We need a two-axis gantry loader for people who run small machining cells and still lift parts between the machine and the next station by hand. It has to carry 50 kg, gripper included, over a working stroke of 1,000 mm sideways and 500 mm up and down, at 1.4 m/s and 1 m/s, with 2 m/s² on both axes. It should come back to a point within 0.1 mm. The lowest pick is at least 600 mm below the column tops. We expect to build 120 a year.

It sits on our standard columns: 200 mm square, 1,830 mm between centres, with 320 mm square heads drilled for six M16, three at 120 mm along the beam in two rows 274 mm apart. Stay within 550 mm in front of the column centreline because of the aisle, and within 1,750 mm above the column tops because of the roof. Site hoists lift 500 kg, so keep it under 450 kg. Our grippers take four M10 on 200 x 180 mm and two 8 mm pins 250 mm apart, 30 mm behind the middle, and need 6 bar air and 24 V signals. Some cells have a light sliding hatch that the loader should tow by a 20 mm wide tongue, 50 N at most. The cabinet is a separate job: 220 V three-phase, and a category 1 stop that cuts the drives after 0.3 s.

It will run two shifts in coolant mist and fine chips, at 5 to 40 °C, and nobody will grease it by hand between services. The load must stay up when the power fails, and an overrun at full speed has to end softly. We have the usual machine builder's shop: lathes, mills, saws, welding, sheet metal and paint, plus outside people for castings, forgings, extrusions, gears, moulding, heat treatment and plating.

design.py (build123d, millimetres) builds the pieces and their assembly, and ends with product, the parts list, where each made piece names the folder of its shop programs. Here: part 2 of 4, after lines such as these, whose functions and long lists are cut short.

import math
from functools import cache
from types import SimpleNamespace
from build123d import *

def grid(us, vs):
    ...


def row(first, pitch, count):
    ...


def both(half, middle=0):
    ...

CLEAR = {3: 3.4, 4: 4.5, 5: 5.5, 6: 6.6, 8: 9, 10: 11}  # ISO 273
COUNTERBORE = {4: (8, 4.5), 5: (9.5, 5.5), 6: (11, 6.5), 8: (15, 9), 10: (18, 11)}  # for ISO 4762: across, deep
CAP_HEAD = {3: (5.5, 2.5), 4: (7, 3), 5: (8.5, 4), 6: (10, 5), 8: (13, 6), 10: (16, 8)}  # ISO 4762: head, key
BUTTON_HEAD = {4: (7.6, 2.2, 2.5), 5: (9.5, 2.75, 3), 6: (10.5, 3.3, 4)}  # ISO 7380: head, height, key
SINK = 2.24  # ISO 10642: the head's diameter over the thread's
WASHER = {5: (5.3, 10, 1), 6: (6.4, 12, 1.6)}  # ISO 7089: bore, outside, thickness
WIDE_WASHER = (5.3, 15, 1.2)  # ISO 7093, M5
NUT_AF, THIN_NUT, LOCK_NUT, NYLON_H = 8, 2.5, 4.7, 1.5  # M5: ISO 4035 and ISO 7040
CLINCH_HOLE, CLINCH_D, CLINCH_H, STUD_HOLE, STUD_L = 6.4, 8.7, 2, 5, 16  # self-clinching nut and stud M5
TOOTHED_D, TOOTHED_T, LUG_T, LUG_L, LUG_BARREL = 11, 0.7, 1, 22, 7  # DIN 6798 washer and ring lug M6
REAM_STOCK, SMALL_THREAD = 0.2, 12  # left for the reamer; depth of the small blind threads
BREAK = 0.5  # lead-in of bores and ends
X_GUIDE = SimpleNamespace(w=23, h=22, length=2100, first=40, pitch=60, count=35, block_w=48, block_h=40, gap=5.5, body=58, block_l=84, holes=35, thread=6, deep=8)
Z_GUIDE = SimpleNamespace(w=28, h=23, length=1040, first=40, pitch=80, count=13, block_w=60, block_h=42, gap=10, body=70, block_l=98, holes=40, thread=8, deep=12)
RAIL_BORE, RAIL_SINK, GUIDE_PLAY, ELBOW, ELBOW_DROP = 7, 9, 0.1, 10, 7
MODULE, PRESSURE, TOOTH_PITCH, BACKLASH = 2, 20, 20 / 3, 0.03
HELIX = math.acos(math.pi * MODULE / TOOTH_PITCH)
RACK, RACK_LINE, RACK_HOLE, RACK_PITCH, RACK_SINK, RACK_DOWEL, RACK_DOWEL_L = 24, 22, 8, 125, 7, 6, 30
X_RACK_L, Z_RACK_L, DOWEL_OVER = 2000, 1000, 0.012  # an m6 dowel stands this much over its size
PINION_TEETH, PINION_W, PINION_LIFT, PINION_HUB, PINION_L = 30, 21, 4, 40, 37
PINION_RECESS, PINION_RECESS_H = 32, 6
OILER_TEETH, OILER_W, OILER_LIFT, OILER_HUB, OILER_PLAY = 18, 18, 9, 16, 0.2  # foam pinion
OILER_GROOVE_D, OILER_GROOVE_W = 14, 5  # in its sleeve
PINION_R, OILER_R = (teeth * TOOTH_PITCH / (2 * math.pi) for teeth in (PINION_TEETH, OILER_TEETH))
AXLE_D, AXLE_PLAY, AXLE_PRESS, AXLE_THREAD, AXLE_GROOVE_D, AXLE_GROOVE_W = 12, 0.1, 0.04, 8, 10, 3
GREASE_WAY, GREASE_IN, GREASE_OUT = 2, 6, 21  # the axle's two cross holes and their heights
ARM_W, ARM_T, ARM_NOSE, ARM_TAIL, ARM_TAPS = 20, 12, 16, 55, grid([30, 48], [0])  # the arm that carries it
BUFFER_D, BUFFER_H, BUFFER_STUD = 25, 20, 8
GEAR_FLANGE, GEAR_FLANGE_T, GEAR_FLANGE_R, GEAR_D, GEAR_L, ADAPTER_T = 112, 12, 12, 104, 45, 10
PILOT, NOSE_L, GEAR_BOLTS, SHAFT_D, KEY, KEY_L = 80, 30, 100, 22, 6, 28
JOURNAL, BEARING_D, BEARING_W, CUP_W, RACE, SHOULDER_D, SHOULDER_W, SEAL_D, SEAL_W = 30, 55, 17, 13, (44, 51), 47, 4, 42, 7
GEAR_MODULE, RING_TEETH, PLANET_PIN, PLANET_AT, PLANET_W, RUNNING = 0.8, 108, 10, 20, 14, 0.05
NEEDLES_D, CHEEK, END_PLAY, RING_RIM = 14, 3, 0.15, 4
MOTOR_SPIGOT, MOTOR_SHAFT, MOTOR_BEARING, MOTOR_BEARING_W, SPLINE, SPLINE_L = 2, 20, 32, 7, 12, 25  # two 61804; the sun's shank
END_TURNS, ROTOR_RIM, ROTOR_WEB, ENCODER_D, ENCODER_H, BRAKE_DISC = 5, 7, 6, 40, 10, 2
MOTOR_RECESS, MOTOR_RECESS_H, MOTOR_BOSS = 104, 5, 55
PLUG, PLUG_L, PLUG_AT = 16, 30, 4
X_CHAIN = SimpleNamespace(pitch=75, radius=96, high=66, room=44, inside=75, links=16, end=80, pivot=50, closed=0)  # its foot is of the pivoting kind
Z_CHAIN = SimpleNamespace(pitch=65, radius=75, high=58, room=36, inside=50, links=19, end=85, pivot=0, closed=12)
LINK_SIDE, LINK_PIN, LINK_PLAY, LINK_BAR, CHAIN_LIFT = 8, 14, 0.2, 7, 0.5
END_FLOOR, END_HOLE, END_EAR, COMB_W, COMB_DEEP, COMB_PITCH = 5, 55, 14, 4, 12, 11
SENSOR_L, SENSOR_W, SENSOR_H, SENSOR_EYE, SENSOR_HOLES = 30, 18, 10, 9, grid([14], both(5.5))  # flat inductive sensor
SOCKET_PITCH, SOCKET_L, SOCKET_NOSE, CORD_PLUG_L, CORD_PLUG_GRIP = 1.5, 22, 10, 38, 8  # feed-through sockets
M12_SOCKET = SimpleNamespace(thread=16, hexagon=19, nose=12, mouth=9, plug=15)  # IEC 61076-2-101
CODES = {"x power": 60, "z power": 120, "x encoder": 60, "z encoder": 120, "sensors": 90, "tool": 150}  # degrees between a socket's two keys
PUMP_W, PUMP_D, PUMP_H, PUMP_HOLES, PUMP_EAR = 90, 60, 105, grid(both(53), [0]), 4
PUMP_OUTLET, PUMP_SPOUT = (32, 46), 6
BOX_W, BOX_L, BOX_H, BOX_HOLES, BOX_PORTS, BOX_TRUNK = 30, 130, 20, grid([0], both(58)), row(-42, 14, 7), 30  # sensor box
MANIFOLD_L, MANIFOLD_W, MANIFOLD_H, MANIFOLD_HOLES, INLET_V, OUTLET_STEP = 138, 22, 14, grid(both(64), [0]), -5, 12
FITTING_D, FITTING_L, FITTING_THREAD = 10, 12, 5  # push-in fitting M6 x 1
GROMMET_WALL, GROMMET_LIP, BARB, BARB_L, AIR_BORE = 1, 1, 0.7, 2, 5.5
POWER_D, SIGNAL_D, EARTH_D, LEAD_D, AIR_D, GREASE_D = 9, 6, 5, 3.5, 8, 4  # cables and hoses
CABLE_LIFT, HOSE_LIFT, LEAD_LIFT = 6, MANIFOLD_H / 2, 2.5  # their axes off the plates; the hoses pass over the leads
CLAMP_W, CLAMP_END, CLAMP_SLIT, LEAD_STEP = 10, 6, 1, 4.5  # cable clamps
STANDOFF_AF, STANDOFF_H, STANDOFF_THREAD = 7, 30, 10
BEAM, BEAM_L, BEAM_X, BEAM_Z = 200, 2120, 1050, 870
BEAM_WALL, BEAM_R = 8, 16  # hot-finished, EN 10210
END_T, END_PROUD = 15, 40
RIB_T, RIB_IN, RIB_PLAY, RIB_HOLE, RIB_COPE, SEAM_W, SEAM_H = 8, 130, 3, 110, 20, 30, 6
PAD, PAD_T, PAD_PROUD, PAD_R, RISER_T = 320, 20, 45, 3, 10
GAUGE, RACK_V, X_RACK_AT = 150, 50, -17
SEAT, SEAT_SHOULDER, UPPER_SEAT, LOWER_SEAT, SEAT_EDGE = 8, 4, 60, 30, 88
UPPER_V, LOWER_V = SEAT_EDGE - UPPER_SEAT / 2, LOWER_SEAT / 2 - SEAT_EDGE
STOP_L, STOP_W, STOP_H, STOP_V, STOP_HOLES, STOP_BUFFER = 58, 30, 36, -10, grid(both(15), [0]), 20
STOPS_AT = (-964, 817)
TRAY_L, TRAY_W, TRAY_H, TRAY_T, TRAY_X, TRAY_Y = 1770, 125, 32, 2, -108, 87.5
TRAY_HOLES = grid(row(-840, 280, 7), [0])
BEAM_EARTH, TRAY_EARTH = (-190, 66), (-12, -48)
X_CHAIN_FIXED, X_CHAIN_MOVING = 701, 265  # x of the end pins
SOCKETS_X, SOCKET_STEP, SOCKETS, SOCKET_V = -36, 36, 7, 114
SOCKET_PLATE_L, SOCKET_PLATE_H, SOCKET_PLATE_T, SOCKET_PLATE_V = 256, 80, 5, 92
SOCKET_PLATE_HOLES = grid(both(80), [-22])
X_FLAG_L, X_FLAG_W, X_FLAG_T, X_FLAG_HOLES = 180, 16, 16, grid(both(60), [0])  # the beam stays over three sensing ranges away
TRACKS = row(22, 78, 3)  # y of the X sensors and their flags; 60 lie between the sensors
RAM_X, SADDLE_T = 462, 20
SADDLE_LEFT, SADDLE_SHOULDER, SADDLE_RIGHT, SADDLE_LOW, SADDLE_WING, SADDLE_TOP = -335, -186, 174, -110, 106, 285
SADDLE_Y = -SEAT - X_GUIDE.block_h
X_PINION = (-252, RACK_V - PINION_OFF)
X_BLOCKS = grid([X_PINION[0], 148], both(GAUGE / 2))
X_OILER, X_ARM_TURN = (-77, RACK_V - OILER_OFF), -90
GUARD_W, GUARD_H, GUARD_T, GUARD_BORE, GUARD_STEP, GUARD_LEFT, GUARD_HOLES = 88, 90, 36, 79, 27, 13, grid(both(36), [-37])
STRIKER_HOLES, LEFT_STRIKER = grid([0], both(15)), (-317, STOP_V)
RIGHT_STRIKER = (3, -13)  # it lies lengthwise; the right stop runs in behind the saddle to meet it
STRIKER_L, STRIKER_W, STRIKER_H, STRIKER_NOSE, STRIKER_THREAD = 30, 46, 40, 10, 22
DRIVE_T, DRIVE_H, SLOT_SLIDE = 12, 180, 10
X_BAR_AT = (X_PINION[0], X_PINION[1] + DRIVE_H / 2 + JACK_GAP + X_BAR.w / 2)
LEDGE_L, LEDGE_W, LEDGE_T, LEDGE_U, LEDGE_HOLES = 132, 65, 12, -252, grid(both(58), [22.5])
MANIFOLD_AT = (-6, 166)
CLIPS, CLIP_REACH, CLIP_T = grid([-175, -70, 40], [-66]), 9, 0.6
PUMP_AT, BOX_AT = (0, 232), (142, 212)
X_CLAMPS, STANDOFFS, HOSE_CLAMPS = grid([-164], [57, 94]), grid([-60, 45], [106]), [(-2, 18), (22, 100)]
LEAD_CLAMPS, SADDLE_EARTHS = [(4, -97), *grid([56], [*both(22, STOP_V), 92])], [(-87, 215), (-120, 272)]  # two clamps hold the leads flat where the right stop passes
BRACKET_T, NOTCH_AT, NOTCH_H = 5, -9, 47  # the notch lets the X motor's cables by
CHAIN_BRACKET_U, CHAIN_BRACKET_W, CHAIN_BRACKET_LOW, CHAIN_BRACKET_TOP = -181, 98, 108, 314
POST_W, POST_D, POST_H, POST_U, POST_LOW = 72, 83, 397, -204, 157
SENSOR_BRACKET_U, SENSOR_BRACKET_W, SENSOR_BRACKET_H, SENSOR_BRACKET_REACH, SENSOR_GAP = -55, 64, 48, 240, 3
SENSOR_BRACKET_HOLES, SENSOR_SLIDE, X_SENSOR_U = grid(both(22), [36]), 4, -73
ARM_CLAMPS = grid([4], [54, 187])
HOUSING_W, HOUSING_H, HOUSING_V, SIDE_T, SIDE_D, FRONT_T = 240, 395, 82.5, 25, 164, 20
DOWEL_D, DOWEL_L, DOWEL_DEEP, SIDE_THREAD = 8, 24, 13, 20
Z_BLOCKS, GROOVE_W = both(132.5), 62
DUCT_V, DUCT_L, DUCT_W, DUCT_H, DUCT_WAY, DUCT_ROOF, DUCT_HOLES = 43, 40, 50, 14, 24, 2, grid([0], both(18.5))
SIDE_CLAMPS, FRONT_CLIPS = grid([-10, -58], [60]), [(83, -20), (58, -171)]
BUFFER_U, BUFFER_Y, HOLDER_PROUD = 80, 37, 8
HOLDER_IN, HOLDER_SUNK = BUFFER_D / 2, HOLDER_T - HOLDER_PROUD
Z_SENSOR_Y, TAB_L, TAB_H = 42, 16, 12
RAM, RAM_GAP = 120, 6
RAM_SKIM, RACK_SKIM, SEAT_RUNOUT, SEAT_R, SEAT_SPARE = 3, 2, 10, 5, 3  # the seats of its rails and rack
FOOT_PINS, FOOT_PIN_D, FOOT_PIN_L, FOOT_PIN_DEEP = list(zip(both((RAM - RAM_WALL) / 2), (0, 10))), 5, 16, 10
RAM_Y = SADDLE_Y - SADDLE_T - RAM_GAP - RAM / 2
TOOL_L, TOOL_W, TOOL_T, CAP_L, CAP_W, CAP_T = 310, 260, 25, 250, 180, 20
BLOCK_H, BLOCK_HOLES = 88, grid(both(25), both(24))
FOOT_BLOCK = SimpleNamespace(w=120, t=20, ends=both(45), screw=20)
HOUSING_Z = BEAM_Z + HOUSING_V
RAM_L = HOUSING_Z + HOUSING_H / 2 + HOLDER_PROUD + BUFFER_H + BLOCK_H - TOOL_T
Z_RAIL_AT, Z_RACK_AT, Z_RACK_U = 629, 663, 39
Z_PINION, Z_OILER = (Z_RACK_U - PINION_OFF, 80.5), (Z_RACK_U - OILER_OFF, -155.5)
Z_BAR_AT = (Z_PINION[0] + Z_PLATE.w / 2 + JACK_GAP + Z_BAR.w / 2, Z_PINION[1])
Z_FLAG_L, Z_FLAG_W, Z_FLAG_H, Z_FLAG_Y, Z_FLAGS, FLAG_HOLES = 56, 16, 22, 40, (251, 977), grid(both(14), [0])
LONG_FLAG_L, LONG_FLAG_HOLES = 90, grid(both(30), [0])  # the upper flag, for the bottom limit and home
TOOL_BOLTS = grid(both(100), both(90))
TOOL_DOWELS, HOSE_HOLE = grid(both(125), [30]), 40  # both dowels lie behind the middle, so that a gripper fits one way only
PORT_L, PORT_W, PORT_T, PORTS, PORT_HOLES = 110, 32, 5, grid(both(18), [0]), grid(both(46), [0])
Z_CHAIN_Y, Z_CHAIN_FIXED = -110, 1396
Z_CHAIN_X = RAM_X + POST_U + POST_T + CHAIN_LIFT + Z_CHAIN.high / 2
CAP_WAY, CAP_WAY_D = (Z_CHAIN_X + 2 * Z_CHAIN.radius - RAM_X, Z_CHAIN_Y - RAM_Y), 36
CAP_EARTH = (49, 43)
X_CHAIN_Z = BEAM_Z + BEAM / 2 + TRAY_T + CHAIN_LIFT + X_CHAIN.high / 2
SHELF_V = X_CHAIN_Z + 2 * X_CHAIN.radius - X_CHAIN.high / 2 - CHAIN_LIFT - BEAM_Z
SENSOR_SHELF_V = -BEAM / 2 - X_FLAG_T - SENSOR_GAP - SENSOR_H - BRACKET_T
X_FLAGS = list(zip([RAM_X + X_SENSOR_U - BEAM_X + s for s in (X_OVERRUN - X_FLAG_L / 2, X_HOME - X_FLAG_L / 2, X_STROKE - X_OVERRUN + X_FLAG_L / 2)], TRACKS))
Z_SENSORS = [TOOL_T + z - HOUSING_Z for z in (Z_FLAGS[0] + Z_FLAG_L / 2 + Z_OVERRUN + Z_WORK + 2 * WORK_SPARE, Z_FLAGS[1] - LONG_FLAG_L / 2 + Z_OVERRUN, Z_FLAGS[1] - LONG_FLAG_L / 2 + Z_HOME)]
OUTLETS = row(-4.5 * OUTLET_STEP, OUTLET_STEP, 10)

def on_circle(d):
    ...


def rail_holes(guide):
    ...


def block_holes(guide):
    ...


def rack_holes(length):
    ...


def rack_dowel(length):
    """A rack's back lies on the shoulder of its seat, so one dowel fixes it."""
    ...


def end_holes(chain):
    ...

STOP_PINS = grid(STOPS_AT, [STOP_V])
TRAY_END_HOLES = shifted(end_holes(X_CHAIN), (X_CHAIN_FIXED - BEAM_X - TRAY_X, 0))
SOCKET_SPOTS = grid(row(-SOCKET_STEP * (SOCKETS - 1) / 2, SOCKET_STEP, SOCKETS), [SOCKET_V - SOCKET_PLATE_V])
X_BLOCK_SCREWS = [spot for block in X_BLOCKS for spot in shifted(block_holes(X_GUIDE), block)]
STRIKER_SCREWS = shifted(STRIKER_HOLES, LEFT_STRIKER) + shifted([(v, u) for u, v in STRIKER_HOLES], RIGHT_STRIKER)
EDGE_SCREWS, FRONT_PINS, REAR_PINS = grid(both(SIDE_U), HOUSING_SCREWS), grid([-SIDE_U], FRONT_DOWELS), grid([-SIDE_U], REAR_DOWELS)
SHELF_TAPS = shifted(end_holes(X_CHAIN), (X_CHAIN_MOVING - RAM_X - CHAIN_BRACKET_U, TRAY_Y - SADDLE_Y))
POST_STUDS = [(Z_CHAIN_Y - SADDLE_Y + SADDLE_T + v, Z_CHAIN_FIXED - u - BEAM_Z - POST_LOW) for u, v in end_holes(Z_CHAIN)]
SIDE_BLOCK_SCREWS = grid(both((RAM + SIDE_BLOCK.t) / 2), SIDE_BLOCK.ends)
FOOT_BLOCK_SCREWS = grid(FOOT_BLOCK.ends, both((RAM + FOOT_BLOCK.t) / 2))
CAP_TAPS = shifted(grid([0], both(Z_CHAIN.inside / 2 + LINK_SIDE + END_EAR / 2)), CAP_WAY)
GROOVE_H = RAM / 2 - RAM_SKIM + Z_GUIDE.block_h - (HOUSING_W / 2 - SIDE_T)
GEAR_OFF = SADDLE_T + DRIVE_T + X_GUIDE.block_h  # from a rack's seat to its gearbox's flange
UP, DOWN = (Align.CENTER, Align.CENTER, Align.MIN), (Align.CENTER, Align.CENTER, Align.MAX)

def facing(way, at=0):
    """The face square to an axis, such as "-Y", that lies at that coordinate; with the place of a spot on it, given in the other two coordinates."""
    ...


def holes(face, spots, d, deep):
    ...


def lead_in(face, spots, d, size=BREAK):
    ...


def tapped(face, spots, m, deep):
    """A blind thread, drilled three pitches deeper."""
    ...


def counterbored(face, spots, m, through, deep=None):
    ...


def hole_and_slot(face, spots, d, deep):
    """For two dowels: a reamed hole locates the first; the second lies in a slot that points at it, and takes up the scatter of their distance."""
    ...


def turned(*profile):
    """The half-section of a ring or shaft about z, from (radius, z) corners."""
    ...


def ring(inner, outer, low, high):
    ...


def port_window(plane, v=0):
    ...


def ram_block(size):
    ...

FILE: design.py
@cache
def make_port_block():
    """The foot block on the ram's back, through which the gripper's lines come out."""
    with BuildPart() as block:
        add(ram_block(FOOT_BLOCK))
        extrude(port_window(Plane.XY), FOOT_BLOCK.t, mode=Mode.SUBTRACT)
        tapped(facing("+Z", FOOT_BLOCK.t), PORT_HOLES, 5, SMALL_THREAD)
    return block.part


@cache
def make_cap():
    top = facing("+Z", CAP_T)
    with BuildPart() as cap:
        Box(CAP_L, CAP_W, CAP_T, align=UP)
        counterbored(top, SIDE_BLOCK_SCREWS, 8, CAP_T)
        holes(top, [CAP_WAY], CAP_WAY_D, CAP_T)
        tapped(top, CAP_TAPS, 5, SMALL_THREAD)
        tapped(top, [CAP_EARTH], 6, SMALL_THREAD)
    return cap.part


@cache
def make_tool_plate():
    top = facing("+Z", TOOL_T)
    with BuildPart() as plate:
        Box(TOOL_L, TOOL_W, TOOL_T, align=UP)
        counterbored(facing("-Z"), SIDE_BLOCK_SCREWS + FOOT_BLOCK_SCREWS, 8, TOOL_T)
        holes(top, TOOL_BOLTS, 10, TOOL_T)
        holes(top, TOOL_DOWELS, DOWEL_D, TOOL_T)
        lead_in(facing("-Z"), TOOL_DOWELS, DOWEL_D)
        holes(top, [(0, 0)], HOSE_HOLE, TOOL_T)
        hole_and_slot(top, FOOT_PINS, FOOT_PIN_D, FOOT_PIN_L / 2)
    return plate.part


@cache
def make_port_plate():
    with BuildPart() as plate:
        with BuildSketch():
            RectangleRounded(PORT_L, PORT_W, PORT_T)
        extrude(amount=PORT_T)
        holes(facing("+Z", PORT_T), PORTS, M12_SOCKET.thread, PORT_T)
        holes(facing("+Z", PORT_T), PORT_HOLES, CLEAR[5], PORT_T)
    return plate.part


@cache
def make_z_flag():
    with BuildPart() as flag:
        Box(Z_FLAG_L, Z_FLAG_W, Z_FLAG_H, align=UP)
        counterbored(facing("+Z", Z_FLAG_H), FLAG_HOLES, 4, Z_FLAG_H)
    return flag.part


@cache
def make_z_long_flag():
    with BuildPart() as flag:
        Box(LONG_FLAG_L, Z_FLAG_W, Z_FLAG_H, align=UP)
        counterbored(facing("+Z", Z_FLAG_H), LONG_FLAG_HOLES, 4, Z_FLAG_H)
    return flag.part


# ---------------------------------------------------------------- bought: fasteners
def screw(profile, key, top, deep):
    with BuildPart() as part:
        revolve(turned(*profile), Axis.Z)
        with BuildSketch(Plane.XY.offset(top)):
            RegularPolygon(key / 2, 6, major_radius=False)
        extrude(amount=-deep, mode=Mode.SUBTRACT)
    return part.part


def shank(m, length):
    return [(0, -length), (m / 2 - m / 10, -length), (m / 2, m / 10 - length)]


@cache
def cap_screw(m, length):
    head, key = CAP_HEAD[m]
    return screw([*shank(m, length), (m / 2, 0), (head / 2, 0), (head / 2, 0.9 * m), (0.45 * head, m), (0, m)], key, m, 0.55 * m)


@cache
def button_screw(m, length):
    head, high, key = BUTTON_HEAD[m]
    return screw([*shank(m, length), (m / 2, 0), (head / 2, 0), (head / 2, 0.15 * high), (0.45 * head, 0.4 * high), (0.25 * head, high), (0, high)], key, high, 0.6 * high)


@cache
def flat_screw(m, length):
    return screw([*shank(m, length), (m / 2, -(SINK - 1) * m / 2), (SINK * m / 2, 0), (0, 0)], BUTTON_HEAD[m][2], 0, 0.4 * m)


@cache
def dowel(d, length):
    with BuildPart() as pin:
        Cylinder(d / 2, length, align=UP)
        chamfer(pin.edges().filter_by(GeomType.CIRCLE), d / 10)
    return pin.part


@cache
def washer(m):
    return ring(*WASHER[m][:2], 0, WASHER[m][2])


@cache
def make_wide_washer():
    return ring(*WIDE_WASHER[:2], 0, WIDE_WASHER[2])


@cache
def nut(high, nylon=0):
    with BuildPart() as part:
        with BuildSketch():
            RegularPolygon(NUT_AF / 2, 6, major_radius=False)
        extrude(amount=high)
        Cylinder(NUT_AF / 2 - 0.25, high + nylon, align=UP)
        holes(facing("-Z"), [(0, 0)], 5, high + nylon)
    return part.part


@cache
def make_stud():
    with BuildPart() as stud:
        Cylinder(STUD_HOLE / 2, STUD_L, align=UP)
        chamfer(stud.edges().sort_by(Axis.Z)[-1], BREAK)
    return stud.part


@cache
def make_rack_dowel():
    with BuildPart() as pin:
        add(dowel(RACK_DOWEL + DOWEL_OVER, RACK_DOWEL_L))
        holes(facing("+Z", RACK_DOWEL_L), [(0, 0)], 4, 8)  # the thread that it is pulled by
    return pin.part


@cache
def make_toothed_washer():
    return ring(WASHER[6][0], TOOTHED_D, 0, TOOTHED_T)


@cache
def make_lug():
    """Its lead leaves at +x."""
    with BuildPart() as lug:
        Cylinder(WASHER[6][1] / 2, LUG_T, align=UP)
        Box(LUG_L - 8, EARTH_D, LUG_T, align=(Align.MIN, Align.CENTER, Align.MIN))
        with Locations(facing("+X", LUG_L)((0, LUG_BARREL / 2))):
            Cylinder(LUG_BARREL / 2, 10, align=DOWN)
            Cylinder(EARTH_D / 2, 8, align=DOWN, mode=Mode.SUBTRACT)
        holes(facing("+Z", LUG_T), [(0, 0)], WASHER[6][0], LUG_T)
    return lug.part


@cache
def make_clinch_nut():
    with BuildPart() as nut:
        revolve(turned((2.5, -0.9), (CLINCH_HOLE / 2, -0.9), (CLINCH_HOLE / 2, 0), (CLINCH_D / 2, 0), (CLINCH_D / 2, CLINCH_H), (2.5, CLINCH_H)), Axis.Z)
    return nut.part


@cache
def make_buffer():
    with BuildPart() as buffer:
        Cylinder(BUFFER_D / 2, BUFFER_H, align=UP)
        fillet(buffer.edges().sort_by(Axis.Z)[-1], 3)
        Cylinder(3, BUFFER_STUD, align=DOWN)
    return buffer.part


# ---------------------------------------------------------------- bought: guides, racks, pinions
def rail_section(guide, play=0):
    w, h = guide.w / 2 + play, guide.h + play
    half = [(w, 0), (w, 0.3 * guide.h), (w - 3, 0.3 * guide.h + 3), (w - 3, guide.h - 9 - play), (w, guide.h - 6 - play), (w, h - 2), (w - 2, h)]
    with BuildSketch(Plane.YZ) as section:
        Polygon(*half, *[(-u, v) for u, v in reversed(half)], align=None)
    return section.sketch


def rail(guide):
    with BuildPart() as part:
        extrude(rail_section(guide), guide.length / 2, both=True)
        counterbored(facing("+Z", guide.h), grid(rail_holes(guide), [0]), 6, guide.h, RAIL_SINK)
        holes(facing("+Z", guide.h), grid(rail_holes(guide), [0]), RAIL_BORE, guide.h)
    return part.part


def guide_block(guide):
    """A ball block with its two return caps and wipers, and a grease elbow at +x."""
    with BuildPart() as block:
        with Locations((0, 0, guide.gap)):
            Box(guide.body, guide.block_w, guide.block_h - guide.gap, align=UP)
            Box(guide.block_l, guide.block_w - 2, guide.block_h - guide.gap - 1, align=UP)
        with Locations((guide.block_l / 2, 0, guide.block_h - ELBOW_DROP)):
            Box(ELBOW, ELBOW, ELBOW - 2, align=(Align.MIN, Align.CENTER, Align.CENTER))
        extrude(rail_section(guide, GUIDE_PLAY), guide.block_l, both=True, mode=Mode.SUBTRACT)
        holes(facing("+Z", guide.block_h), block_holes(guide), guide.thread, guide.deep)
    return block.part


def flank_slope():
    return math.tan(math.radians(PRESSURE)) / math.cos(HELIX)


def rack(length):
    """Its back lies on y = 0 and its teeth point to -y; at half its width a gap lies on x = 0."""
    tip, root = ((TOOTH_PITCH - 2 * BACKLASH) / 4 - rise * flank_slope() for rise in (MODULE, -1.25 * MODULE))
    low, lean, left = 1.25 * MODULE - RACK_LINE, RACK * math.tan(HELIX), -length / 2
    teeth = [(x + u, v) for x in row(left + TOOTH_PITCH / 2, TOOTH_PITCH, round(length / TOOTH_PITCH)) for u, v in ((-root, low), (-tip, -RACK), (tip, -RACK), (root, low))]
    with BuildPart() as part:
        with BuildSketch():
            with Locations((-lean / 2, 0)):
                Polygon((left, 0), (left, low), *teeth, (-left, low), (-left, 0), align=None)
        extrude(amount=math.hypot(lean, RACK), dir=Vector(lean, 0, RACK).normalized())
        counterbored(facing("+Z", RACK), grid(rack_holes(length), [-RACK_HOLE]), 6, RACK, RACK_SINK)
        holes(facing("+Z", RACK), grid(rack_holes(length), [-RACK_HOLE]), RAIL_BORE, RACK)
        holes(facing("+Z", RACK), grid(both(rack_dowel(length)), [-RACK_HOLE]), RACK_DOWEL - REAM_STOCK, RACK)  # it is sold with a pin hole at each end
        holes(facing("+Z", RACK), [(rack_dowel(length), -RACK_HOLE)], RACK_DOWEL, RACK)  # reamed with its seat once the rack is set; drawn as reamed
    return part.part


def helical_wheel(teeth, low, width):
    """Left-hand involute teeth; at half the rack's width one of them points to +y."""
    r, alpha = teeth * TOOTH_PITCH / (2 * math.pi), math.atan(flank_slope())
    base, root, tip = r * math.cos(alpha), r - 1.25 * MODULE, r + MODULE
    involute = lambda a: math.tan(a) - a
    half = lambda q: (TOOTH_PITCH / 2 - BACKLASH) / (2 * r) + involute(alpha) - involute(math.acos(min(base / q, 1)))
    spot = lambda q, a: (q * math.cos(a), q * math.sin(a))
    start = max(base, root)
    radii = [start + (tip - start) * k / 4 for k in range(5)]
    twist = -math.tan(HELIX) / r
    with BuildSketch(Plane.XY.offset(low)) as section:
        with BuildLine():
            for a in row(math.pi / 2 + twist * (low - RACK / 2), 2 * math.pi / teeth, teeth):
                Line(spot(root, a - half(start) - 0.01), spot(start, a - half(start)))
                Spline(*[spot(q, a - half(q)) for q in radii])
                Line(spot(tip, a - half(tip)), spot(tip, a + half(tip)))
                Spline(*[spot(q, a + half(q)) for q in reversed(radii)])
                Line(spot(start, a + half(start)), spot(root, a + half(start) + 0.01))
                Line(spot(root, a + half(start) + 0.01), spot(root, a + 2 * math.pi / teeth - half(start) - 0.01))
        make_face()
    return Solid.extrude_linear_with_rotation(section.sketch.face(), (0, 0, low), (0, 0, width), math.degrees(twist * width))


@cache
def make_pinion():
    """z = 0 is the rack's seat."""
    with BuildPart() as pinion:
        add(helical_wheel(PINION_TEETH, PINION_LIFT, PINION_W))
        with Locations((0, 0, PINION_LIFT + PINION_W)):
            Cylinder(PINION_HUB / 2, PINION_L - PINION_W, align=UP)
        holes(facing("-Z", PINION_LIFT), [(0, 0)], SHAFT_D, PINION_L)
        holes(facing("-Z", PINION_LIFT), [(0, 0)], PINION_RECESS, PINION_RECESS_H)
        lead_in(facing("+Z", PINION_LIFT + PINION_L), [(0, 0)], SHAFT_D)
        with Locations((0, 0, PINION_LIFT)):
            Box(SHAFT_D / 2 + 2.8, KEY, PINION_L, align=(Align.MIN, Align.CENTER, Align.MIN), mode=Mode.SUBTRACT)  # DIN 6885
    return pinion.part


@cache
def make_oiler():
    """Its sleeve has a groove and cross holes, by which the grease soaks into the foam."""
    middle = OILER_LIFT + OILER_W / 2
    with BuildPart() as oiler:
        add(helical_wheel(OILER_TEETH, OILER_LIFT, OILER_W))
        with Locations((0, 0, OILER_LIFT + OILER_W)):
            Cylinder(OILER_HUB / 2, X_GUIDE.block_h - ARM_T - OILER_PLAY - OILER_LIFT - OILER_W, align=UP)
        holes(facing("-Z"), [(0, 0)], AXLE_D, X_GUIDE.block_h)
        holes(facing("-Z", middle - OILER_GROOVE_W / 2), [(0, 0)], OILER_GROOVE_D, OILER_GROOVE_W)
        holes(facing("-X", -AXLE_D), [(0, middle)], GREASE_WAY, 2 * AXLE_D)
    return oiler.part


# ---------------------------------------------------------------- bought: gear motors (z = 0 is the flange)
CUPS_AT = both(SHOULDER_W / 2, SEAL_W + BEARING_W + SHOULDER_W / 2 - NOSE_L)
CHAMBER_AT, CHAMBER_TOP = CUPS_AT[1] + BEARING_W, GEAR_L - MOTOR_BEARING_W
SHAFT_END = PINION_LIFT + PINION_RECESS_H + BREAK - GEAR_OFF
SHAFT_SHOULDER = PINION_LIFT + PINION_L - GEAR_OFF
KEY_AT = SHAFT_SHOULDER - 1 - KEY_L / 2
RING_D = GEAR_MODULE * RING_TEETH


def sun_d(drive):
    return RING_D / (drive.ratio - 1)


def orbit(drive):
    return (RING_D + sun_d(drive)) / 4


def motor_outline(drive, at):
    with BuildSketch(Plane.XY.offset(at)) as outline:
        if drive.corner:
            RectangleRounded(drive.size, drive.size, drive.corner)
        else:
            Circle(drive.size / 2)
    return outline.sketch


def gearbox_housing(drive):
    with BuildPart() as housing:
        with BuildSketch():
            RectangleRounded(GEAR_FLANGE, GEAR_FLANGE, GEAR_FLANGE_R)
        extrude(amount=GEAR_FLANGE_T)
        Cylinder(PILOT / 2, NOSE_L, align=DOWN)
        chamfer(housing.edges().sort_by(Axis.Z)[0], 1)
        Cylinder(GEAR_D / 2, GEAR_L, align=UP)
        extrude(motor_outline(drive, GEAR_L), -ADAPTER_T)
        with Locations((0, 0, GEAR_L)):
            Cylinder(drive.stator / 2, MOTOR_SPIGOT, align=UP)
        holes(facing("-Z", -NOSE_L), [(0, 0)], BEARING_D, NOSE_L + CUPS_AT[0])
        holes(facing("-Z", CUPS_AT[0]), [(0, 0)], SHOULDER_D, SHOULDER_W)
        holes(facing("-Z", CUPS_AT[1]), [(0, 0)], BEARING_D, BEARING_W)
        holes(facing("-Z", CHAMBER_AT), [(0, 0)], RING_D, CHAMBER_TOP - CHAMBER_AT)
        holes(facing("-Z", PLANET_AT), [(0, 0)], RING_D + 2 * RING_RIM, PLANET_W)  # the ring gear's seat
        holes(facing("-Z", CHAMBER_TOP), [(0, 0)], MOTOR_BEARING, MOTOR_BEARING_W + MOTOR_SPIGOT)
        holes(facing("-Z"), on_circle(GEAR_BOLTS), 6, GEAR_FLANGE_T + 1)
    return housing.part


def key_outline(plane):
    with BuildSketch(plane) as outline:
        with Locations((0, KEY_AT)):
            SlotOverall(KEY_L, KEY, rotation=90)
    return outline.sketch


def gearbox_output(drive):
    """The output shaft is the planets' carrier: they run on three pins between its two cheeks."""
    r, rim, low, high = JOURNAL / 2, RING_D / 2 - 5, PLANET_AT - END_PLAY, PLANET_AT + PLANET_W + END_PLAY
    with BuildPart() as shaft:
        revolve(turned((0, SHAFT_END), (SHAFT_D / 2 - BREAK, SHAFT_END), (SHAFT_D / 2, SHAFT_END + BREAK), (SHAFT_D / 2, SHAFT_SHOULDER), (r, SHAFT_SHOULDER),
                       (r, CHAMBER_AT), (SEAL_D / 2, CHAMBER_AT), (SEAL_D / 2, CHAMBER_AT + BREAK), (rim, CHAMBER_AT + BREAK), (rim, low), (0, low)), Axis.Z)
        with Locations((0, 0, low)), PolarLocations(orbit(drive), 3):
            Cylinder(PLANET_PIN / 2 - RUNNING, high - low, align=UP)
        add(ring(sun_d(drive) + 2, 2 * rim, high, high + CHEEK))
        extrude(key_outline(Plane.YZ.offset(SHAFT_D / 2)), -3.5, mode=Mode.SUBTRACT)
        holes(facing("-Z", SHAFT_END), [(0, 0)], 6, 18)
    return shaft.part


@cache
def make_key():
    with BuildPart() as key:
        extrude(key_outline(Plane.YZ.offset(SHAFT_D / 2 - 3.5)), KEY)
    return key.part


def planet(drive):
    return ring(NEEDLES_D, (RING_D - sun_d(drive)) / 2 - 4 * RUNNING, PLANET_AT, PLANET_AT + PLANET_W)


@cache
def make_needle_bearing():
    return ring(PLANET_PIN, NEEDLES_D, PLANET_AT, PLANET_AT + PLANET_W)


@cache
def make_ring_gear():
    return ring(RING_D, RING_D + 2 * RING_RIM, PLANET_AT, PLANET_AT + PLANET_W)


def spline():
    with BuildSketch(Plane.XY.offset(CHAMBER_TOP)) as section:
        RegularPolygon(SPLINE / 2, 6, major_radius=False)
    return section.sketch


def sun(drive):
    """Its splined shank is pressed into the rotor's shaft, so that nothing between brake and rack holds by friction."""
    with BuildPart() as part:
        with Locations((0, 0, CHAMBER_TOP)):
            Cylinder(sun_d(drive) / 2, CHAMBER_TOP - PLANET_AT - 2 * END_PLAY, align=DOWN)
        extrude(spline(), SPLINE_L)
    return part.part


def motor_levels(drive):
    """z of the stator's two ends, of the brake's back, and of the motor's end."""
    low = GEAR_L + MOTOR_SPIGOT
    high = low + drive.stack + 2 * END_TURNS
    return low, high, high + 1 + drive.brake, drive.length


def motor_case(drive):
    _, _, rear, end = motor_levels(drive)
    with BuildPart() as case:
        extrude(motor_outline(drive, GEAR_L), end - GEAR_L)
        chamfer(case.edges().group_by(Axis.Z)[-1], 2)
        with Locations(*[(drive.size / 2 + 1, v, GEAR_L + PLUG_AT + PLUG_L - PLUG / 2) for v in drive.plugs]):
            Box(4, PLUG, PLUG, align=(Align.MAX, Align.CENTER, Align.CENTER))  # the two sockets
        if drive.corner:
            with BuildSketch(Plane.XY.offset(end)):
                Circle(MOTOR_RECESS / 2)
                Circle(MOTOR_BOSS / 2, mode=Mode.SUBTRACT)
            extrude(amount=-MOTOR_RECESS_H, mode=Mode.SUBTRACT)
        holes(facing("+Z", end), [(0, 0)], drive.dimple, 2)
        holes(facing("-Z", GEAR_L), [(0, 0)], drive.stator, rear - GEAR_L)
    return case.part


def brake_disc(drive):
    """z of its two faces."""
    return row(motor_levels(drive)[2] - drive.brake + BRAKE_DISC, BRAKE_DISC, 2)


def motor_rotor(drive):
    """A shaft with the magnets' bell, in whose mouth the encoder lies, and the brake's disc."""
    low, high, rear, _ = motor_levels(drive)
    web = low + ENCODER_H + 1
    with BuildPart() as rotor:
        add(ring(0, MOTOR_SHAFT, CHAMBER_TOP, rear - 1))
        add(ring(0, drive.rotor - ROTOR_RIM, web, web + ROTOR_WEB))
        add(ring(drive.rotor - 2 * ROTOR_RIM, drive.rotor, low + END_TURNS, high - END_TURNS))
        add(ring(0, drive.disc, *brake_disc(drive)))
        extrude(spline(), SPLINE_L, mode=Mode.SUBTRACT)
    return rotor.part


def motor_stator(drive):
    return ring(drive.rotor + 1.5, drive.stator, *motor_levels(drive)[:2])


@cache
def make_encoder():
    return ring(MOTOR_SHAFT + 2, ENCODER_D, GEAR_L + MOTOR_SPIGOT, GEAR_L + MOTOR_SPIGOT + ENCODER_H)


def motor_brake(drive):
    """Spring-applied, and drawn released. Its magnet's body carries the rotor's rear bearing."""
    rear = motor_levels(drive)[2]
    with BuildPart() as brake:
        add(ring(MOTOR_SHAFT + 2, drive.stator, rear - drive.brake, rear))
        holes(facing("-Z", brake_disc(drive)[0] - END_PLAY), [(0, 0)], drive.disc + 2, BRAKE_DISC + 2 * END_PLAY)
        holes(facing("+Z", rear), [(0, 0)], MOTOR_BEARING, MOTOR_BEARING_W)
    return brake.part


@cache
def make_motor_bearing():
    return ring(MOTOR_SHAFT + 2 * RUNNING, MOTOR_BEARING, 0, MOTOR_BEARING_W)

@cache
def make_output_bearing():
    """The cup, with its back on z = 0."""
    with BuildPart() as cup:
        revolve(turned((RACE[0] / 2, 0), (BEARING_D / 2, 0), (BEARING_D / 2, CUP_W), (RACE[1] / 2, CUP_W)), Axis.Z)
    return cup.part


@cache
def make_bearing_cone():
    """The cone with its rollers."""
    with BuildPart() as cone:
        revolve(turned((JOURNAL / 2, 0), (RACE[0] / 2 - RUNNING, 0), (RACE[1] / 2 - RUNNING, CUP_W), (SEAL_D / 2 - 1, BEARING_W), (JOURNAL / 2, BEARING_W)), Axis.Z)
    return cone.part


@cache
def make_bearing_nut():
    """The lip seal runs on its ground rim."""
    return ring(JOURNAL, SEAL_D - 2 * RUNNING, -NOSE_L, SEAL_W - NOSE_L)


@cache
def make_lip_seal():
    return ring(SEAL_D, BEARING_D, 0, SEAL_W)


@cache
def make_motor_plug():
    """An angled, keyed plug, which passes every grommet on its cable's way; the cable leaves at z = 0."""
    with BuildPart() as plug:
        Cylinder(PLUG / 2 - 1, PLUG_L - PLUG, align=UP)
        with Locations((0, 0, PLUG_L)):
            Box(PLUG, PLUG, PLUG, align=DOWN)
    return plug.part


# ---------------------------------------------------------------- bought: drag chains
def link_bend(chain):
    return math.degrees(2 * math.asin(chain.pitch / 2 / chain.radius))


def wedge(chain, angle):
    """From a pin's +y round toward +x."""
    return [(0, 0), *[(2 * chain.high * math.sin(a), 2 * chain.high * math.cos(a)) for a in (math.radians(angle), math.radians(angle / 2), 0)]]


def link_plate(chain, length, bored):
    """One layer of a side plate, from its round end at the origin along +x."""
    with BuildSketch() as plate:
        Rectangle(length, chain.high, align=(Align.MIN, Align.CENTER))
        Circle(chain.high / 2)
        if bored:
            Circle((LINK_PIN + LINK_PLAY) / 2, mode=Mode.SUBTRACT)
    return plate.sketch


def link_socket(chain, swing):
    """The room that a plate along +x leaves for the next link's round end at the origin: its outer horn is the back stop, its inner one limits the bend."""
    with BuildSketch() as room:
        Circle(chain.high / 2 + 3 * LINK_PLAY)
        Polygon(*wedge(chain, swing), align=None)
        with Locations((-chain.high / 2, 0)):
            Rectangle(chain.high + 10 * LINK_PLAY, 2 * chain.high)
    return room.sketch


def turned_round(sketch):
    return mirror(sketch, Plane.YZ)


def link_sides(chain, inner, outer, pin):
    """Inner and outer layer of both side plates; the chain bends toward +y, and z runs across it."""
    layer = (LINK_SIDE - LINK_PLAY) / 2
    with BuildPart() as sides:
        extrude(Pos(0, 0, chain.inside / 2) * inner, layer, dir=(0, 0, 1))
        extrude(Pos(0, 0, chain.inside / 2 + LINK_SIDE) * outer, layer, dir=(0, 0, -1))
        extrude(Pos(0, 0, chain.inside / 2) * (inner & outer), LINK_SIDE, dir=(0, 0, 1))
        if pin is not None:
            with Locations((pin, 0, chain.inside / 2)):
                Cylinder(LINK_PIN / 2, LINK_SIDE, align=UP)
        mirror(about=Plane.XY)
    return sides.part


def chain_link(chain):
    p = chain.pitch
    room = link_socket(chain, link_bend(chain) + 1)
    inner = link_plate(chain, p, True) - Pos(p, 0) * turned_round(room)
    outer = Pos(p, 0) * turned_round(link_plate(chain, p, False)) - room
    with BuildPart() as link:
        add(link_sides(chain, inner, outer, p))
        with Locations(*[(p / 2, v) for v in both((chain.room + LINK_BAR) / 2)]):
            Box(p / 2, LINK_BAR, chain.inside)
    return link.part


def chain_end(chain, first, floor):
    """An end link with its joint at the origin. The first lies toward -x and has the pins; the last lies toward +x and has the eyes.
    floor: the side (-1 or 1 in y) that is screwed down, or 0 if it stands on two ears at its end."""
    eyed = link_plate(chain, chain.end, not first)
    plain = link_plate(chain, chain.end, False) - link_socket(chain, link_bend(chain) + 1 + first * chain.pivot)
    if first and chain.pivot:
        eyed -= Polygon(*wedge(chain, chain.pivot), align=None) - Circle(chain.high / 2)
    inner, outer = (turned_round(plain), turned_round(eyed)) if first else (eyed, plain)
    way, side = -1 if first else 1, chain.high / 2
    with BuildPart() as end:
        add(link_sides(chain, inner, outer, 0 if first else None))
        if floor:
            with Locations((way * (chain.end + side + 5) / 2, floor * (side + CHAIN_LIFT - END_FLOOR / 2), 0)):
                Box(chain.end - side - 5, END_FLOOR, chain.inside + 2 * LINK_SIDE)
            holes(facing("-Y" if floor < 0 else "+Y", floor * (side + CHAIN_LIFT)), [(way * u, v) for u, v in end_holes(chain)], CLEAR[5], END_FLOOR)
            with Locations(*[(way * chain.end, floor * side, w) for w in row(-1.5 * COMB_PITCH, COMB_PITCH, 4)]):
                Box(2 * COMB_DEEP, 2 * END_FLOOR, COMB_W, mode=Mode.SUBTRACT)  # the comb that the cables are tied to
        else:
            with Locations(*[(chain.end - 20, v) for v in both((chain.room + LINK_BAR) / 2)]):
                Box(20, LINK_BAR, chain.inside)
            with Locations(*[(chain.end - 30, 0, w) for w in row(-1.5 * COMB_PITCH, COMB_PITCH, 4)]):
                Box(2 * COMB_DEEP, chain.high, COMB_W, mode=Mode.SUBTRACT)  # the combs that the lines hang by
            ears = both(chain.inside / 2 + LINK_SIDE + END_EAR / 2)
            with Locations(*[(chain.end - END_FLOOR / 2, 0, w) for w in ears]):
                Box(END_FLOOR, chain.high / 2, END_EAR)
            holes(facing("+X", chain.end), grid([0], ears), CLEAR[5], END_FLOOR)
    return end.part


def chain_pins(chain, reach):
    """The pins of a chain that rolls: along its fixed run from the fixed pin, and across to the moving run. The last pin lies reach along."""
    p, r = chain.pitch, chain.radius

    def laid(bend):
        pins = [(0, 0)]
        for _ in range(chain.links):
            u, v = pins[-1]
            away = math.hypot(u - bend, v - r)
            if v == 0 and u + p <= bend:
                pins.append((u + p, 0))
            elif v < 2 * r and (a := math.atan2(u - bend, r - v) + math.acos((away**2 + r**2 - p**2) / (2 * away * r))) < math.pi:
                pins.append((bend + r * math.sin(a), r - r * math.cos(a)))
            else:
                pins.append((u - math.sqrt(p**2 - (2 * r - v) ** 2), 2 * r))
        return pins

    low, high = 0, chain.links * p - math.pi * r
    while high - low > 1e-6:
        middle = (low + high) / 2
        low, high = (middle, high) if laid(middle)[-1][0] < reach else (low, middle)
    return laid(low)


def chain_headings(pins):
    return [math.degrees(math.atan2(abs(b[1] - a[1]), b[0] - a[0])) for a, b in zip(pins, pins[1:])]


# ---------------------------------------------------------------- bought: sensors, sockets, lubrication
@cache
def make_sensor():
    """It senses upward at the origin; its lead leaves at +x."""
    with BuildPart() as sensor:
        with Locations((-SENSOR_EYE, 0, 0)):
            Box(SENSOR_L, SENSOR_W, SENSOR_H, align=(Align.MIN, Align.CENTER, Align.MIN))
        holes(facing("+Z", SENSOR_H), SENSOR_HOLES, 3.2, SENSOR_H)
        holes(facing("+Z", SENSOR_H), SENSOR_HOLES, 6, SENSOR_H - 5)
    return sensor.part


def socket(size, line):
    """A feed-through whose hexagon stands on z = 0. The keyed mouth is above it; the chain's cable plugs onto the nose, which passes the plate's thread. The air hose is pushed into either end."""
    back = -SOCKET_PLATE_T - SOCKET_NOSE
    with BuildPart() as part:
        with BuildSketch():
            RegularPolygon(size.hexagon / 2, 6, major_radius=False, rotation=30)
        extrude(amount=4)
        Cylinder(size.thread / 2, SOCKET_PLATE_T, align=DOWN)
        Cylinder(size.nose / 2, -back, align=DOWN)
        Cylinder(size.thread / 2 - 1, SOCKET_L, align=UP)
        for mouth in (facing("+Z", SOCKET_L), facing("-Z", back)):
            if line == "air":
                holes(mouth, [(0, 0)], AIR_D, SOCKET_NOSE)
                holes(mouth, [(0, 0)], AIR_BORE, SOCKET_L)
            else:
                r = size.mouth / 2
                holes(mouth, [(0, 0)], size.mouth, SOCKET_NOSE)
                holes(mouth, [(r * math.cos(a), r * math.sin(a)) for a in (0, math.radians(CODES[line]))], 1.5, SOCKET_NOSE)
    return part.part


def cord_plug(size):
    """It is moulded on its cable, which leaves at the top; its nut screws onto a socket's nose."""
    with BuildPart() as plug:
        Cylinder(size.plug / 2, CORD_PLUG_L, align=UP)
        chamfer(plug.edges().sort_by(Axis.Z)[-1], size.plug / 5)
        holes(facing("-Z"), [(0, 0)], size.nose, CORD_PLUG_GRIP)
    return plug.part


@cache
def make_sensor_box():
    with BuildPart() as box:
        Box(BOX_W, BOX_L, BOX_H, align=UP)
        with Locations(*[facing("-X", -BOX_W / 2)((v, BOX_H / 2)) for v in BOX_PORTS]):
            Cylinder(5, 10, align=UP)  # M8 plugs
        with Locations(facing("+Z", BOX_H)((0, BOX_TRUNK))):
            Cylinder(7.5, 10, align=UP)  # M12 plug
        holes(facing("+Z", BOX_H), BOX_HOLES, CLEAR[4], BOX_H)
    return box.part


def fittings(face, spots, length=FITTING_L):
    """Push-in fittings for the grease hose, standing on a face."""
    with Locations(*map(face, spots)):
        Cylinder(FITTING_D / 2, length, align=UP)
    with Locations(*[face(spot) * Pos(0, 0, length) for spot in spots]):
        Cylinder(GREASE_D / 2, length - 2, align=DOWN, mode=Mode.SUBTRACT)


@cache
def make_grease_fitting():
    with BuildPart() as fitting:
        Cylinder(3, FITTING_THREAD, align=DOWN)
        fittings(facing("+Z"), [(0, 0)])
        holes(facing("-Z", -FITTING_THREAD), [(0, 0)], GREASE_WAY, FITTING_L)
    return fitting.part


@cache
def make_pump():
    """Its grease cartridge stands on the pump's head."""
    with BuildPart() as pump:
        Box(PUMP_W + 30, PUMP_H / 2, PUMP_EAR, align=UP)
        with Locations((0, -PUMP_H / 2, 0)):
            Box(PUMP_W, 0.55 * PUMP_H, PUMP_D, align=(Align.CENTER, Align.MIN, Align.MIN))
        with Locations(facing("+Y", PUMP_H / 2)((0, PUMP_D / 2))):
            Cylinder(PUMP_D / 2 - 3, PUMP_H / 2, align=DOWN)
        holes(facing("+Z", PUMP_EAR), PUMP_HOLES, CLEAR[5], PUMP_EAR)
        fittings(facing("-Y", -PUMP_H / 2), [PUMP_OUTLET], PUMP_SPOUT)
    return pump.part


@cache
def make_distributor():
    """It lies behind z = 0, in the open above the beam, with its ten outlets downward."""
    with BuildPart() as block:
        Box(MANIFOLD_L, MANIFOLD_W, MANIFOLD_H, align=DOWN)
        holes(facing("+Z"), MANIFOLD_HOLES, CLEAR[4], MANIFOLD_H)
        fittings(facing("-Y", -MANIFOLD_W / 2), grid(OUTLETS, [-HOSE_LIFT]))
        fittings(facing("-Z", -MANIFOLD_H), [(PUMP_AT[0] - PUMP_OUTLET[0] - MANIFOLD_AT[0], INLET_V)])
    return block.part


@cache
def make_standoff():
    with BuildPart() as standoff:
        with BuildSketch():
            RegularPolygon(STANDOFF_AF / 2, 6, major_radius=False)
        extrude(amount=STANDOFF_H)
        Cylinder(2, STANDOFF_THREAD - 2, align=DOWN)
        holes(facing("+Z", STANDOFF_H), [(0, 0)], 4, STANDOFF_THREAD)
    return standoff.part


@cache
def make_hose_clip():
    with BuildPart() as clip:
        with Locations((0, (CLIP_REACH - 6) / 2, 0)):
            Box(8, CLIP_REACH + 6, CLIP_T, align=UP)
        with Locations((0, CLIP_REACH, 0)):
            Box(8, CLIP_T, HOSE_LIFT, align=UP)
        with Locations(facing("+X", 4)((CLIP_REACH, HOSE_LIFT))):
            Cylinder(2.7, 8, align=DOWN)
            Cylinder(2.1, 8, align=DOWN, mode=Mode.SUBTRACT)
        holes(facing("+Z", CLIP_T), [(0, 0)], 6.4, CLIP_T)
    return clip.part


def grommet(width, length, deep):
    """It lines a round or oblong way through a plate; its lip lies on z = 0, and its barb snaps behind the far face."""
    outline = lambda grow: SlotOverall(length + 2 * grow, width + 2 * grow, rotation=90, mode=Mode.PRIVATE) if length > width else Circle(width / 2 + grow, mode=Mode.PRIVATE)
    lip, sleeve, barb, way = outline(GROMMET_LIP), outline(0), outline(BARB), outline(-GROMMET_WALL)
    with BuildPart() as part:
        extrude(lip, GROMMET_LIP)
        extrude(sleeve, -deep)
        extrude(Pos(0, 0, -deep) * barb, -BARB_L)
        extrude(way, deep + BARB_L, both=True, mode=Mode.SUBTRACT)
    return part.part


def cable_clamp(size):
    """Its screw, at the origin, draws the slit shut on the cables."""
    length = size.ways[-1][0] + 2 * CLAMP_END
    with BuildPart() as clamp:
        with Locations((length / 2 - CLAMP_END, 0, 0)):
            Box(length, CLAMP_W, size.high, align=UP)
        holes(facing("+Z", size.high), [(0, 0)], CLEAR[4], size.high)
        for u, d in size.ways:
            holes(facing("+Y", CLAMP_W / 2), [(u, size.lift)], d, CLAMP_W)
        with Locations((size.ways[-1][0], 0, size.lift)):
            Box(length, CLAMP_W, CLAMP_SLIT, align=(Align.MAX, Align.CENTER, Align.CENTER), mode=Mode.SUBTRACT)
    return clamp.part


# ---------------------------------------------------------------- where the pieces lie
FRONT, BACK, OVER = Rot(90, 0, 0), Rot(90, 0, 0) * Rot(0, 180, 0), Rot(180, 0, 0)
LEFT, RIGHT = Rot(0, 0, -90) * FRONT, Rot(0, 0, 90) * FRONT
BEHIND, QUARTER_TURN, HALF_TURN = Rot(0, 180, 0), Rot(0, 0, 90), Rot(0, 0, 180)
BEAM_MID = Pos(BEAM_X, BEAM / 2, BEAM_Z)
BEAM_FACE = Pos(BEAM_X, 0, BEAM_Z) * FRONT
SOCKET_PLATE = Pos(BEAM_X + SOCKETS_X, BEAM, BEAM_Z + SOCKET_PLATE_V) * BACK
TRAY = Pos(BEAM_X + TRAY_X, TRAY_Y, BEAM_Z + BEAM / 2)
SADDLE = Pos(RAM_X, SADDLE_Y, BEAM_Z) * FRONT
HOUSING = SADDLE * Pos(0, HOUSING_V, SADDLE_T)
FRONT_PLATE = HOUSING * Pos(0, 0, SIDE_D)
SIDES = [Pos(RAM_X + u, RAM_Y, HOUSING_Z) * way for u, way in zip(both(HOUSING_W / 2 - SIDE_T), (LEFT, RIGHT))]
RAM_FOOT = Pos(RAM_X, RAM_Y, TOOL_T)
RAM_LEFT, RAM_RIGHT, RAM_FRONT, RAM_BACK = (RAM_FOOT * way * Pos(0, 0, RAM / 2) for way in (LEFT, RIGHT, FRONT, BACK))
TOOL, CAP = Pos(RAM_X, RAM_Y, 0), RAM_FOOT * Pos(0, 0, RAM_L)
LEDGE = Pos(RAM_X + LEDGE_U, SADDLE_Y - LEDGE_W / 2, BEAM_Z + SADDLE_LOW - LEDGE_T)
POST = Pos(RAM_X + POST_U, SADDLE_Y - SADDLE_T, BEAM_Z + POST_LOW)
SHELF = Pos(RAM_X + CHAIN_BRACKET_U, SADDLE_Y, BEAM_Z + SHELF_V)
SENSOR_SHELF = Pos(RAM_X + SENSOR_BRACKET_U, SADDLE_Y, BEAM_Z + SENSOR_SHELF_V)
X_RACK = BEAM_FACE * Pos(X_RACK_AT, RACK_V, SEAT)
Z_RACK = RAM_FRONT * Pos(Z_RACK_U, Z_RACK_AT, -RACK_SKIM) * Rot(0, 0, -90)
X_DRIVE_PLATE, Z_DRIVE_PLATE = SADDLE * Pos(*X_PINION, SADDLE_T), FRONT_PLATE * Pos(*Z_PINION, FRONT_T)
X_GEAR, Z_GEAR = X_DRIVE_PLATE * Pos(0, 0, DRIVE_T), Z_DRIVE_PLATE * Pos(0, 0, DRIVE_T)
X_JACK, Z_JACK = SADDLE * Pos(*X_BAR_AT, SADDLE_T), FRONT_PLATE * Pos(*Z_BAR_AT, FRONT_T) * Rot(0, 0, -90)
ARMS = [SADDLE * Pos(*X_OILER) * Rot(0, 0, X_ARM_TURN) * OVER, FRONT_PLATE * Pos(*Z_OILER) * Rot(0, 0, -90) * Pos(-ARM_TAPS[1][0], 0) * OVER]
# A chain's frame: x along its fixed run toward the bend, y toward its moving run
X_LOOP = Location(Plane((X_CHAIN_FIXED, TRAY_Y, X_CHAIN_Z), x_dir=(-1, 0, 0), z_dir=(0, 1, 0)))
Z_LOOP = Location(Plane((Z_CHAIN_X, Z_CHAIN_Y, Z_CHAIN_FIXED), x_dir=(0, 0, 1), z_dir=(0, 1, 0)))
X_REACH, Z_REACH = X_CHAIN_FIXED - X_CHAIN_MOVING, TOOL_T + RAM_L + CAP_T + Z_CHAIN.end - Z_CHAIN_FIXED


def over(frame, spots, level=0, turn=Rot(0, 0, 0)):
    return [frame * Pos(u, v, level) * turn for u, v in spots]


def sunk(frames, spots, m, top):
    """Screws on the floors of counterbores."""
    return [place for frame in frames for place in over(frame, spots, top - COUNTERBORE[m][1])]


def in_mesh(rack_frame, axis, radius):
    """A wheel on that axis, level with the rack's seat, turned so that its teeth lie in the rack's gaps."""
    at = (rack_frame.inverse() * axis).position
    return rack_frame * Pos(at.X, at.Y, 0) * Rot(0, 0, math.degrees(at.X / radius))


def links(loop, chain, reach):
    pins = chain_pins(chain, reach)
    return [loop * Pos(*pin) * Rot(0, 0, heading) for pin, heading in zip(pins, chain_headings(pins))]


PINIONS = [in_mesh(X_RACK, X_GEAR, PINION_R), in_mesh(Z_RACK, Z_GEAR, PINION_R)]
OUTPUTS = [p * Pos(0, 0, GEAR_OFF) for p in PINIONS]
X_BLOCK_PLACES = [SADDLE * Pos(u, v, -X_GUIDE.block_h) * Rot(0, 0, 180 * (u > 0)) for u, v in X_BLOCKS]
Z_BLOCK_PLACES = [side * Pos(0, v, GROOVE_H - Z_GUIDE.block_h) * Rot(0, 0, -90 if v > 0 else 90) for side in SIDES for v in Z_BLOCKS]
Z_RAILS = [side * Pos(0, Z_RAIL_AT, -RAM_SKIM) * Rot(0, 0, 90) for side in (RAM_LEFT, RAM_RIGHT)]
STOPS = [BEAM_FACE * Pos(x, STOP_V) * Rot(0, 0, turn) for x, turn in zip(STOPS_AT, (0, 180))]
HOLDERS = [Pos(RAM_X, RAM_Y, HOUSING_Z) * Rot(0, 0, turn) * Pos(BUFFER_U, -BUFFER_Y) * way * Pos(0, 0, HOUSING_H / 2 - HOLDER_SUNK) for way in (Rot(0, 0, 0), OVER) for turn in (180, 0)]
FOOT_SIDES = over(RAM_LEFT, [(0, BLOCK_H / 2)]) + over(RAM_RIGHT, [(0, BLOCK_H / 2)])
HEAD_SIDES = [side * Pos(0, RAM_L - BLOCK_H / 2) * Rot(0, 0, 180) for side in (RAM_LEFT, RAM_RIGHT)]
FOOT_FACES = over(RAM_FRONT, [(0, BLOCK_H / 2)]) + over(RAM_BACK, [(0, BLOCK_H / 2)])
X_FLAG_PLACES = [Pos(BEAM_X + x, y, BEAM_Z - BEAM / 2) * OVER for x, y in X_FLAGS]
Z_FLAG_PLACES = over(RAM_LEFT, grid([Z_FLAG_Y], Z_FLAGS), 0, Rot(0, 0, 90))
X_SENSOR_PLACES = over(SENSOR_SHELF, [(X_SENSOR_U - SENSOR_BRACKET_U, y - SADDLE_Y) for y in TRACKS], BRACKET_T)
Z_SENSOR_PLACES = over(SIDES[0], grid([Z_SENSOR_Y], Z_SENSORS), 0, OVER)
BEAM_SOCKETS = ("Z encoder socket", "X encoder socket", "Signal socket", "Gripper socket", "Air inlet", "Z power socket", "Power socket")
SOCKET_PLACES = over(SOCKET_PLATE, SOCKET_SPOTS[::-1], SOCKET_PLATE_T)
PORT_PLATE = FOOT_FACES[1] * Pos(0, 0, FOOT_BLOCK.t)
PORT_PLACES = over(PORT_PLATE, PORTS, PORT_T)
ON_NOSE = Pos(0, 0, CORD_PLUG_GRIP - SOCKET_NOSE - SOCKET_PLATE_T) * OVER
DUCTS = [side * Pos(0, DUCT_V, GROOVE_H) * OVER for side in SIDES]
X_LINKS, Z_LINKS = links(X_LOOP, X_CHAIN, X_REACH), links(Z_LOOP, Z_CHAIN, Z_REACH)
X_LAST, Z_LAST = (loop * Pos(reach, 2 * chain.radius) * Rot(0, 0, 180) for loop, chain, reach in ((X_LOOP, X_CHAIN, X_REACH), (Z_LOOP, Z_CHAIN, Z_REACH)))
PUMP, SENSOR_BOX = (SADDLE * Pos(*at) * BEHIND for at in (PUMP_AT, BOX_AT))
GUARDS = [SADDLE * Pos(*X_PINION) * BEHIND, FRONT_PLATE * Pos(*Z_PINION) * Rot(0, 180, 90)]
CLAMPS = {"Cable clamp": over(SADDLE, X_CLAMPS, 0, BEHIND) + over(SADDLE, STANDOFFS, -STANDOFF_H, QUARTER_TURN * OVER) + over(SIDES[1], SIDE_CLAMPS, SIDE_T, QUARTER_TURN),
          "Hose clamp": over(SADDLE, HOSE_CLAMPS, 0, BEHIND), "Lead clamp": over(SADDLE, LEAD_CLAMPS[:1], 0, BEHIND) + over(SADDLE, LEAD_CLAMPS[1:], 0, OVER) + over(SENSOR_SHELF, ARM_CLAMPS, BRACKET_T)}
EARTHS = [Pos(BEAM_X + BEAM_EARTH[0], BEAM, BEAM_Z + BEAM_EARTH[1]) * BACK * Rot(0, 0, -90), TRAY * Pos(*TRAY_EARTH, TRAY_T) * HALF_TURN,
          *[SADDLE * Pos(*at) * Rot(0, 180, turn) for at, turn in zip(SADDLE_EARTHS, (90, -90))], CAP * Pos(*CAP_EARTH, CAP_T) * HALF_TURN]
STUDS = [POST * facing("+X")(spot) for spot in POST_STUDS]


def motor_parts(gear, drive):
    cups = [gear * Pos(0, 0, CUPS_AT[0]) * OVER, gear * Pos(0, 0, CUPS_AT[1])]
    return {
        "output bearing": cups,
        "bearing cone": cups,
        "lip seal": [gear * Pos(0, 0, -NOSE_L)],
        "motor bearing": [gear * Pos(0, 0, z) for z in (CHAMBER_TOP, motor_levels(drive)[2] - MOTOR_BEARING_W)],
        "motor plug": over(gear, grid([drive.size / 2 + 1 + PLUG / 2], drive.plugs), GEAR_L + PLUG_AT),
        **{name: [gear] for name in ("gearbox", "bearing nut", "ring gear", "sun gear", "motor", "stator", "rotor", "encoder", "brake")},
    }


AT = {
    "Beam tube": [BEAM_MID],
    "Upper seat": [BEAM_FACE * Pos(0, UPPER_V)],
    "Lower seat": [BEAM_FACE * Pos(0, LOWER_V)],
    "Rib": [BEAM_MID * Pos(x, 0, -RIB_PLAY / 2) * way for x, way in zip(both(BEAM_L / 2 - RIB_IN), (LEFT, RIGHT))],
    "End plate": [Pos(BEAM_X + x, (BEAM - END_PROUD) / 2, BEAM_Z) * way for x, way in zip(both(BEAM_L / 2), (LEFT, RIGHT))],
    "Riser": [Pos(BEAM_X + x, BEAM / 2, BEAM_Z - BEAM / 2 - RISER_T) for x in both(BEAM_L / 2 + END_T - PAD / 2)],
    "Pad": [Pos(BEAM_X + x, PAD / 2 - PAD_PROUD, BEAM_Z - BEAM / 2 - RISER_T - PAD_T) for x in both(BEAM_L / 2 + END_T - PAD / 2)],
    "X rail": over(BEAM_FACE, grid([0], both(GAUGE / 2)), SEAT),
    "X rail screw": over(BEAM_FACE, grid(rail_holes(X_GUIDE), both(GAUGE / 2)), SEAT + X_GUIDE.h - RAIL_SINK),
    "X rack": [X_RACK],
    "X rack screw": over(X_RACK, grid(rack_holes(X_RACK_L), [-RACK_HOLE]), RACK - RACK_SINK),
    "X rack dowel": over(X_RACK, [(rack_dowel(X_RACK_L), -RACK_HOLE)], -SEAT),
    "Stop block": STOPS,
    "Stop dowel": over(BEAM_FACE, STOP_PINS, -BEAM_WALL),
    "Stop screw": sunk(STOPS, STOP_HOLES, 8, STOP_H),
    "X buffer": [stop * facing("+X", STOP_L / 2)((0, STOP_BUFFER)) for stop in STOPS],
    "Tray": [TRAY],
    "Tray screw": over(TRAY, TRAY_HOLES, TRAY_T),
    "Socket plate": [SOCKET_PLATE],
    "Socket plate screw": over(SOCKET_PLATE, SOCKET_PLATE_HOLES, SOCKET_PLATE_T),
    **{name: [place] for name, place in zip(BEAM_SOCKETS, SOCKET_PLACES)},
    "Signal plug": [place * ON_NOSE for place in SOCKET_PLACES[:4]],
    "Power plug": [place * ON_NOSE for place in SOCKET_PLACES[5:]],
    "X flag": X_FLAG_PLACES,
    "X flag screw": sunk(X_FLAG_PLACES, X_FLAG_HOLES, 4, X_FLAG_T),
    "Beam earth washer": EARTHS[:2],
    "Beam earth lug": [earth * Pos(0, 0, TOOTHED_T) for earth in EARTHS[:2]],
    "Beam earth screw": [earth * Pos(0, 0, TOOTHED_T + LUG_T) for earth in EARTHS[:2]],
    "X chain foot": [X_LOOP],
    "X chain foot screw": over(TRAY, TRAY_END_HOLES, TRAY_T + END_FLOOR),
    "X chain link": X_LINKS,
    "X chain head": [X_LAST],
    "X chain head screw": over(SHELF, SHELF_TAPS, END_FLOOR),
    "X block": X_BLOCK_PLACES,
    "X block screw": sunk([SADDLE], X_BLOCK_SCREWS, 6, SADDLE_T),
    "Saddle plate": [SADDLE],
    "Striker": [SADDLE * Pos(*LEFT_STRIKER, -STRIKER_H), SADDLE * Pos(*RIGHT_STRIKER, -STRIKER_H) * QUARTER_TURN],
    "Striker screw": sunk([SADDLE], STRIKER_SCREWS, 8, SADDLE_T),
    "Guard": GUARDS,
    "Guard screw": sunk(GUARDS, GUARD_HOLES, 5, GUARD_T),
    "Left side": SIDES[:1],
    "Right side": SIDES[1:],
    "Rear dowel": over(HOUSING, REAR_PINS, -DOWEL_L / 2),
    "Rear screw": over(SADDLE * Pos(0, HOUSING_V), EDGE_SCREWS, COUNTERBORE[10][1], OVER),
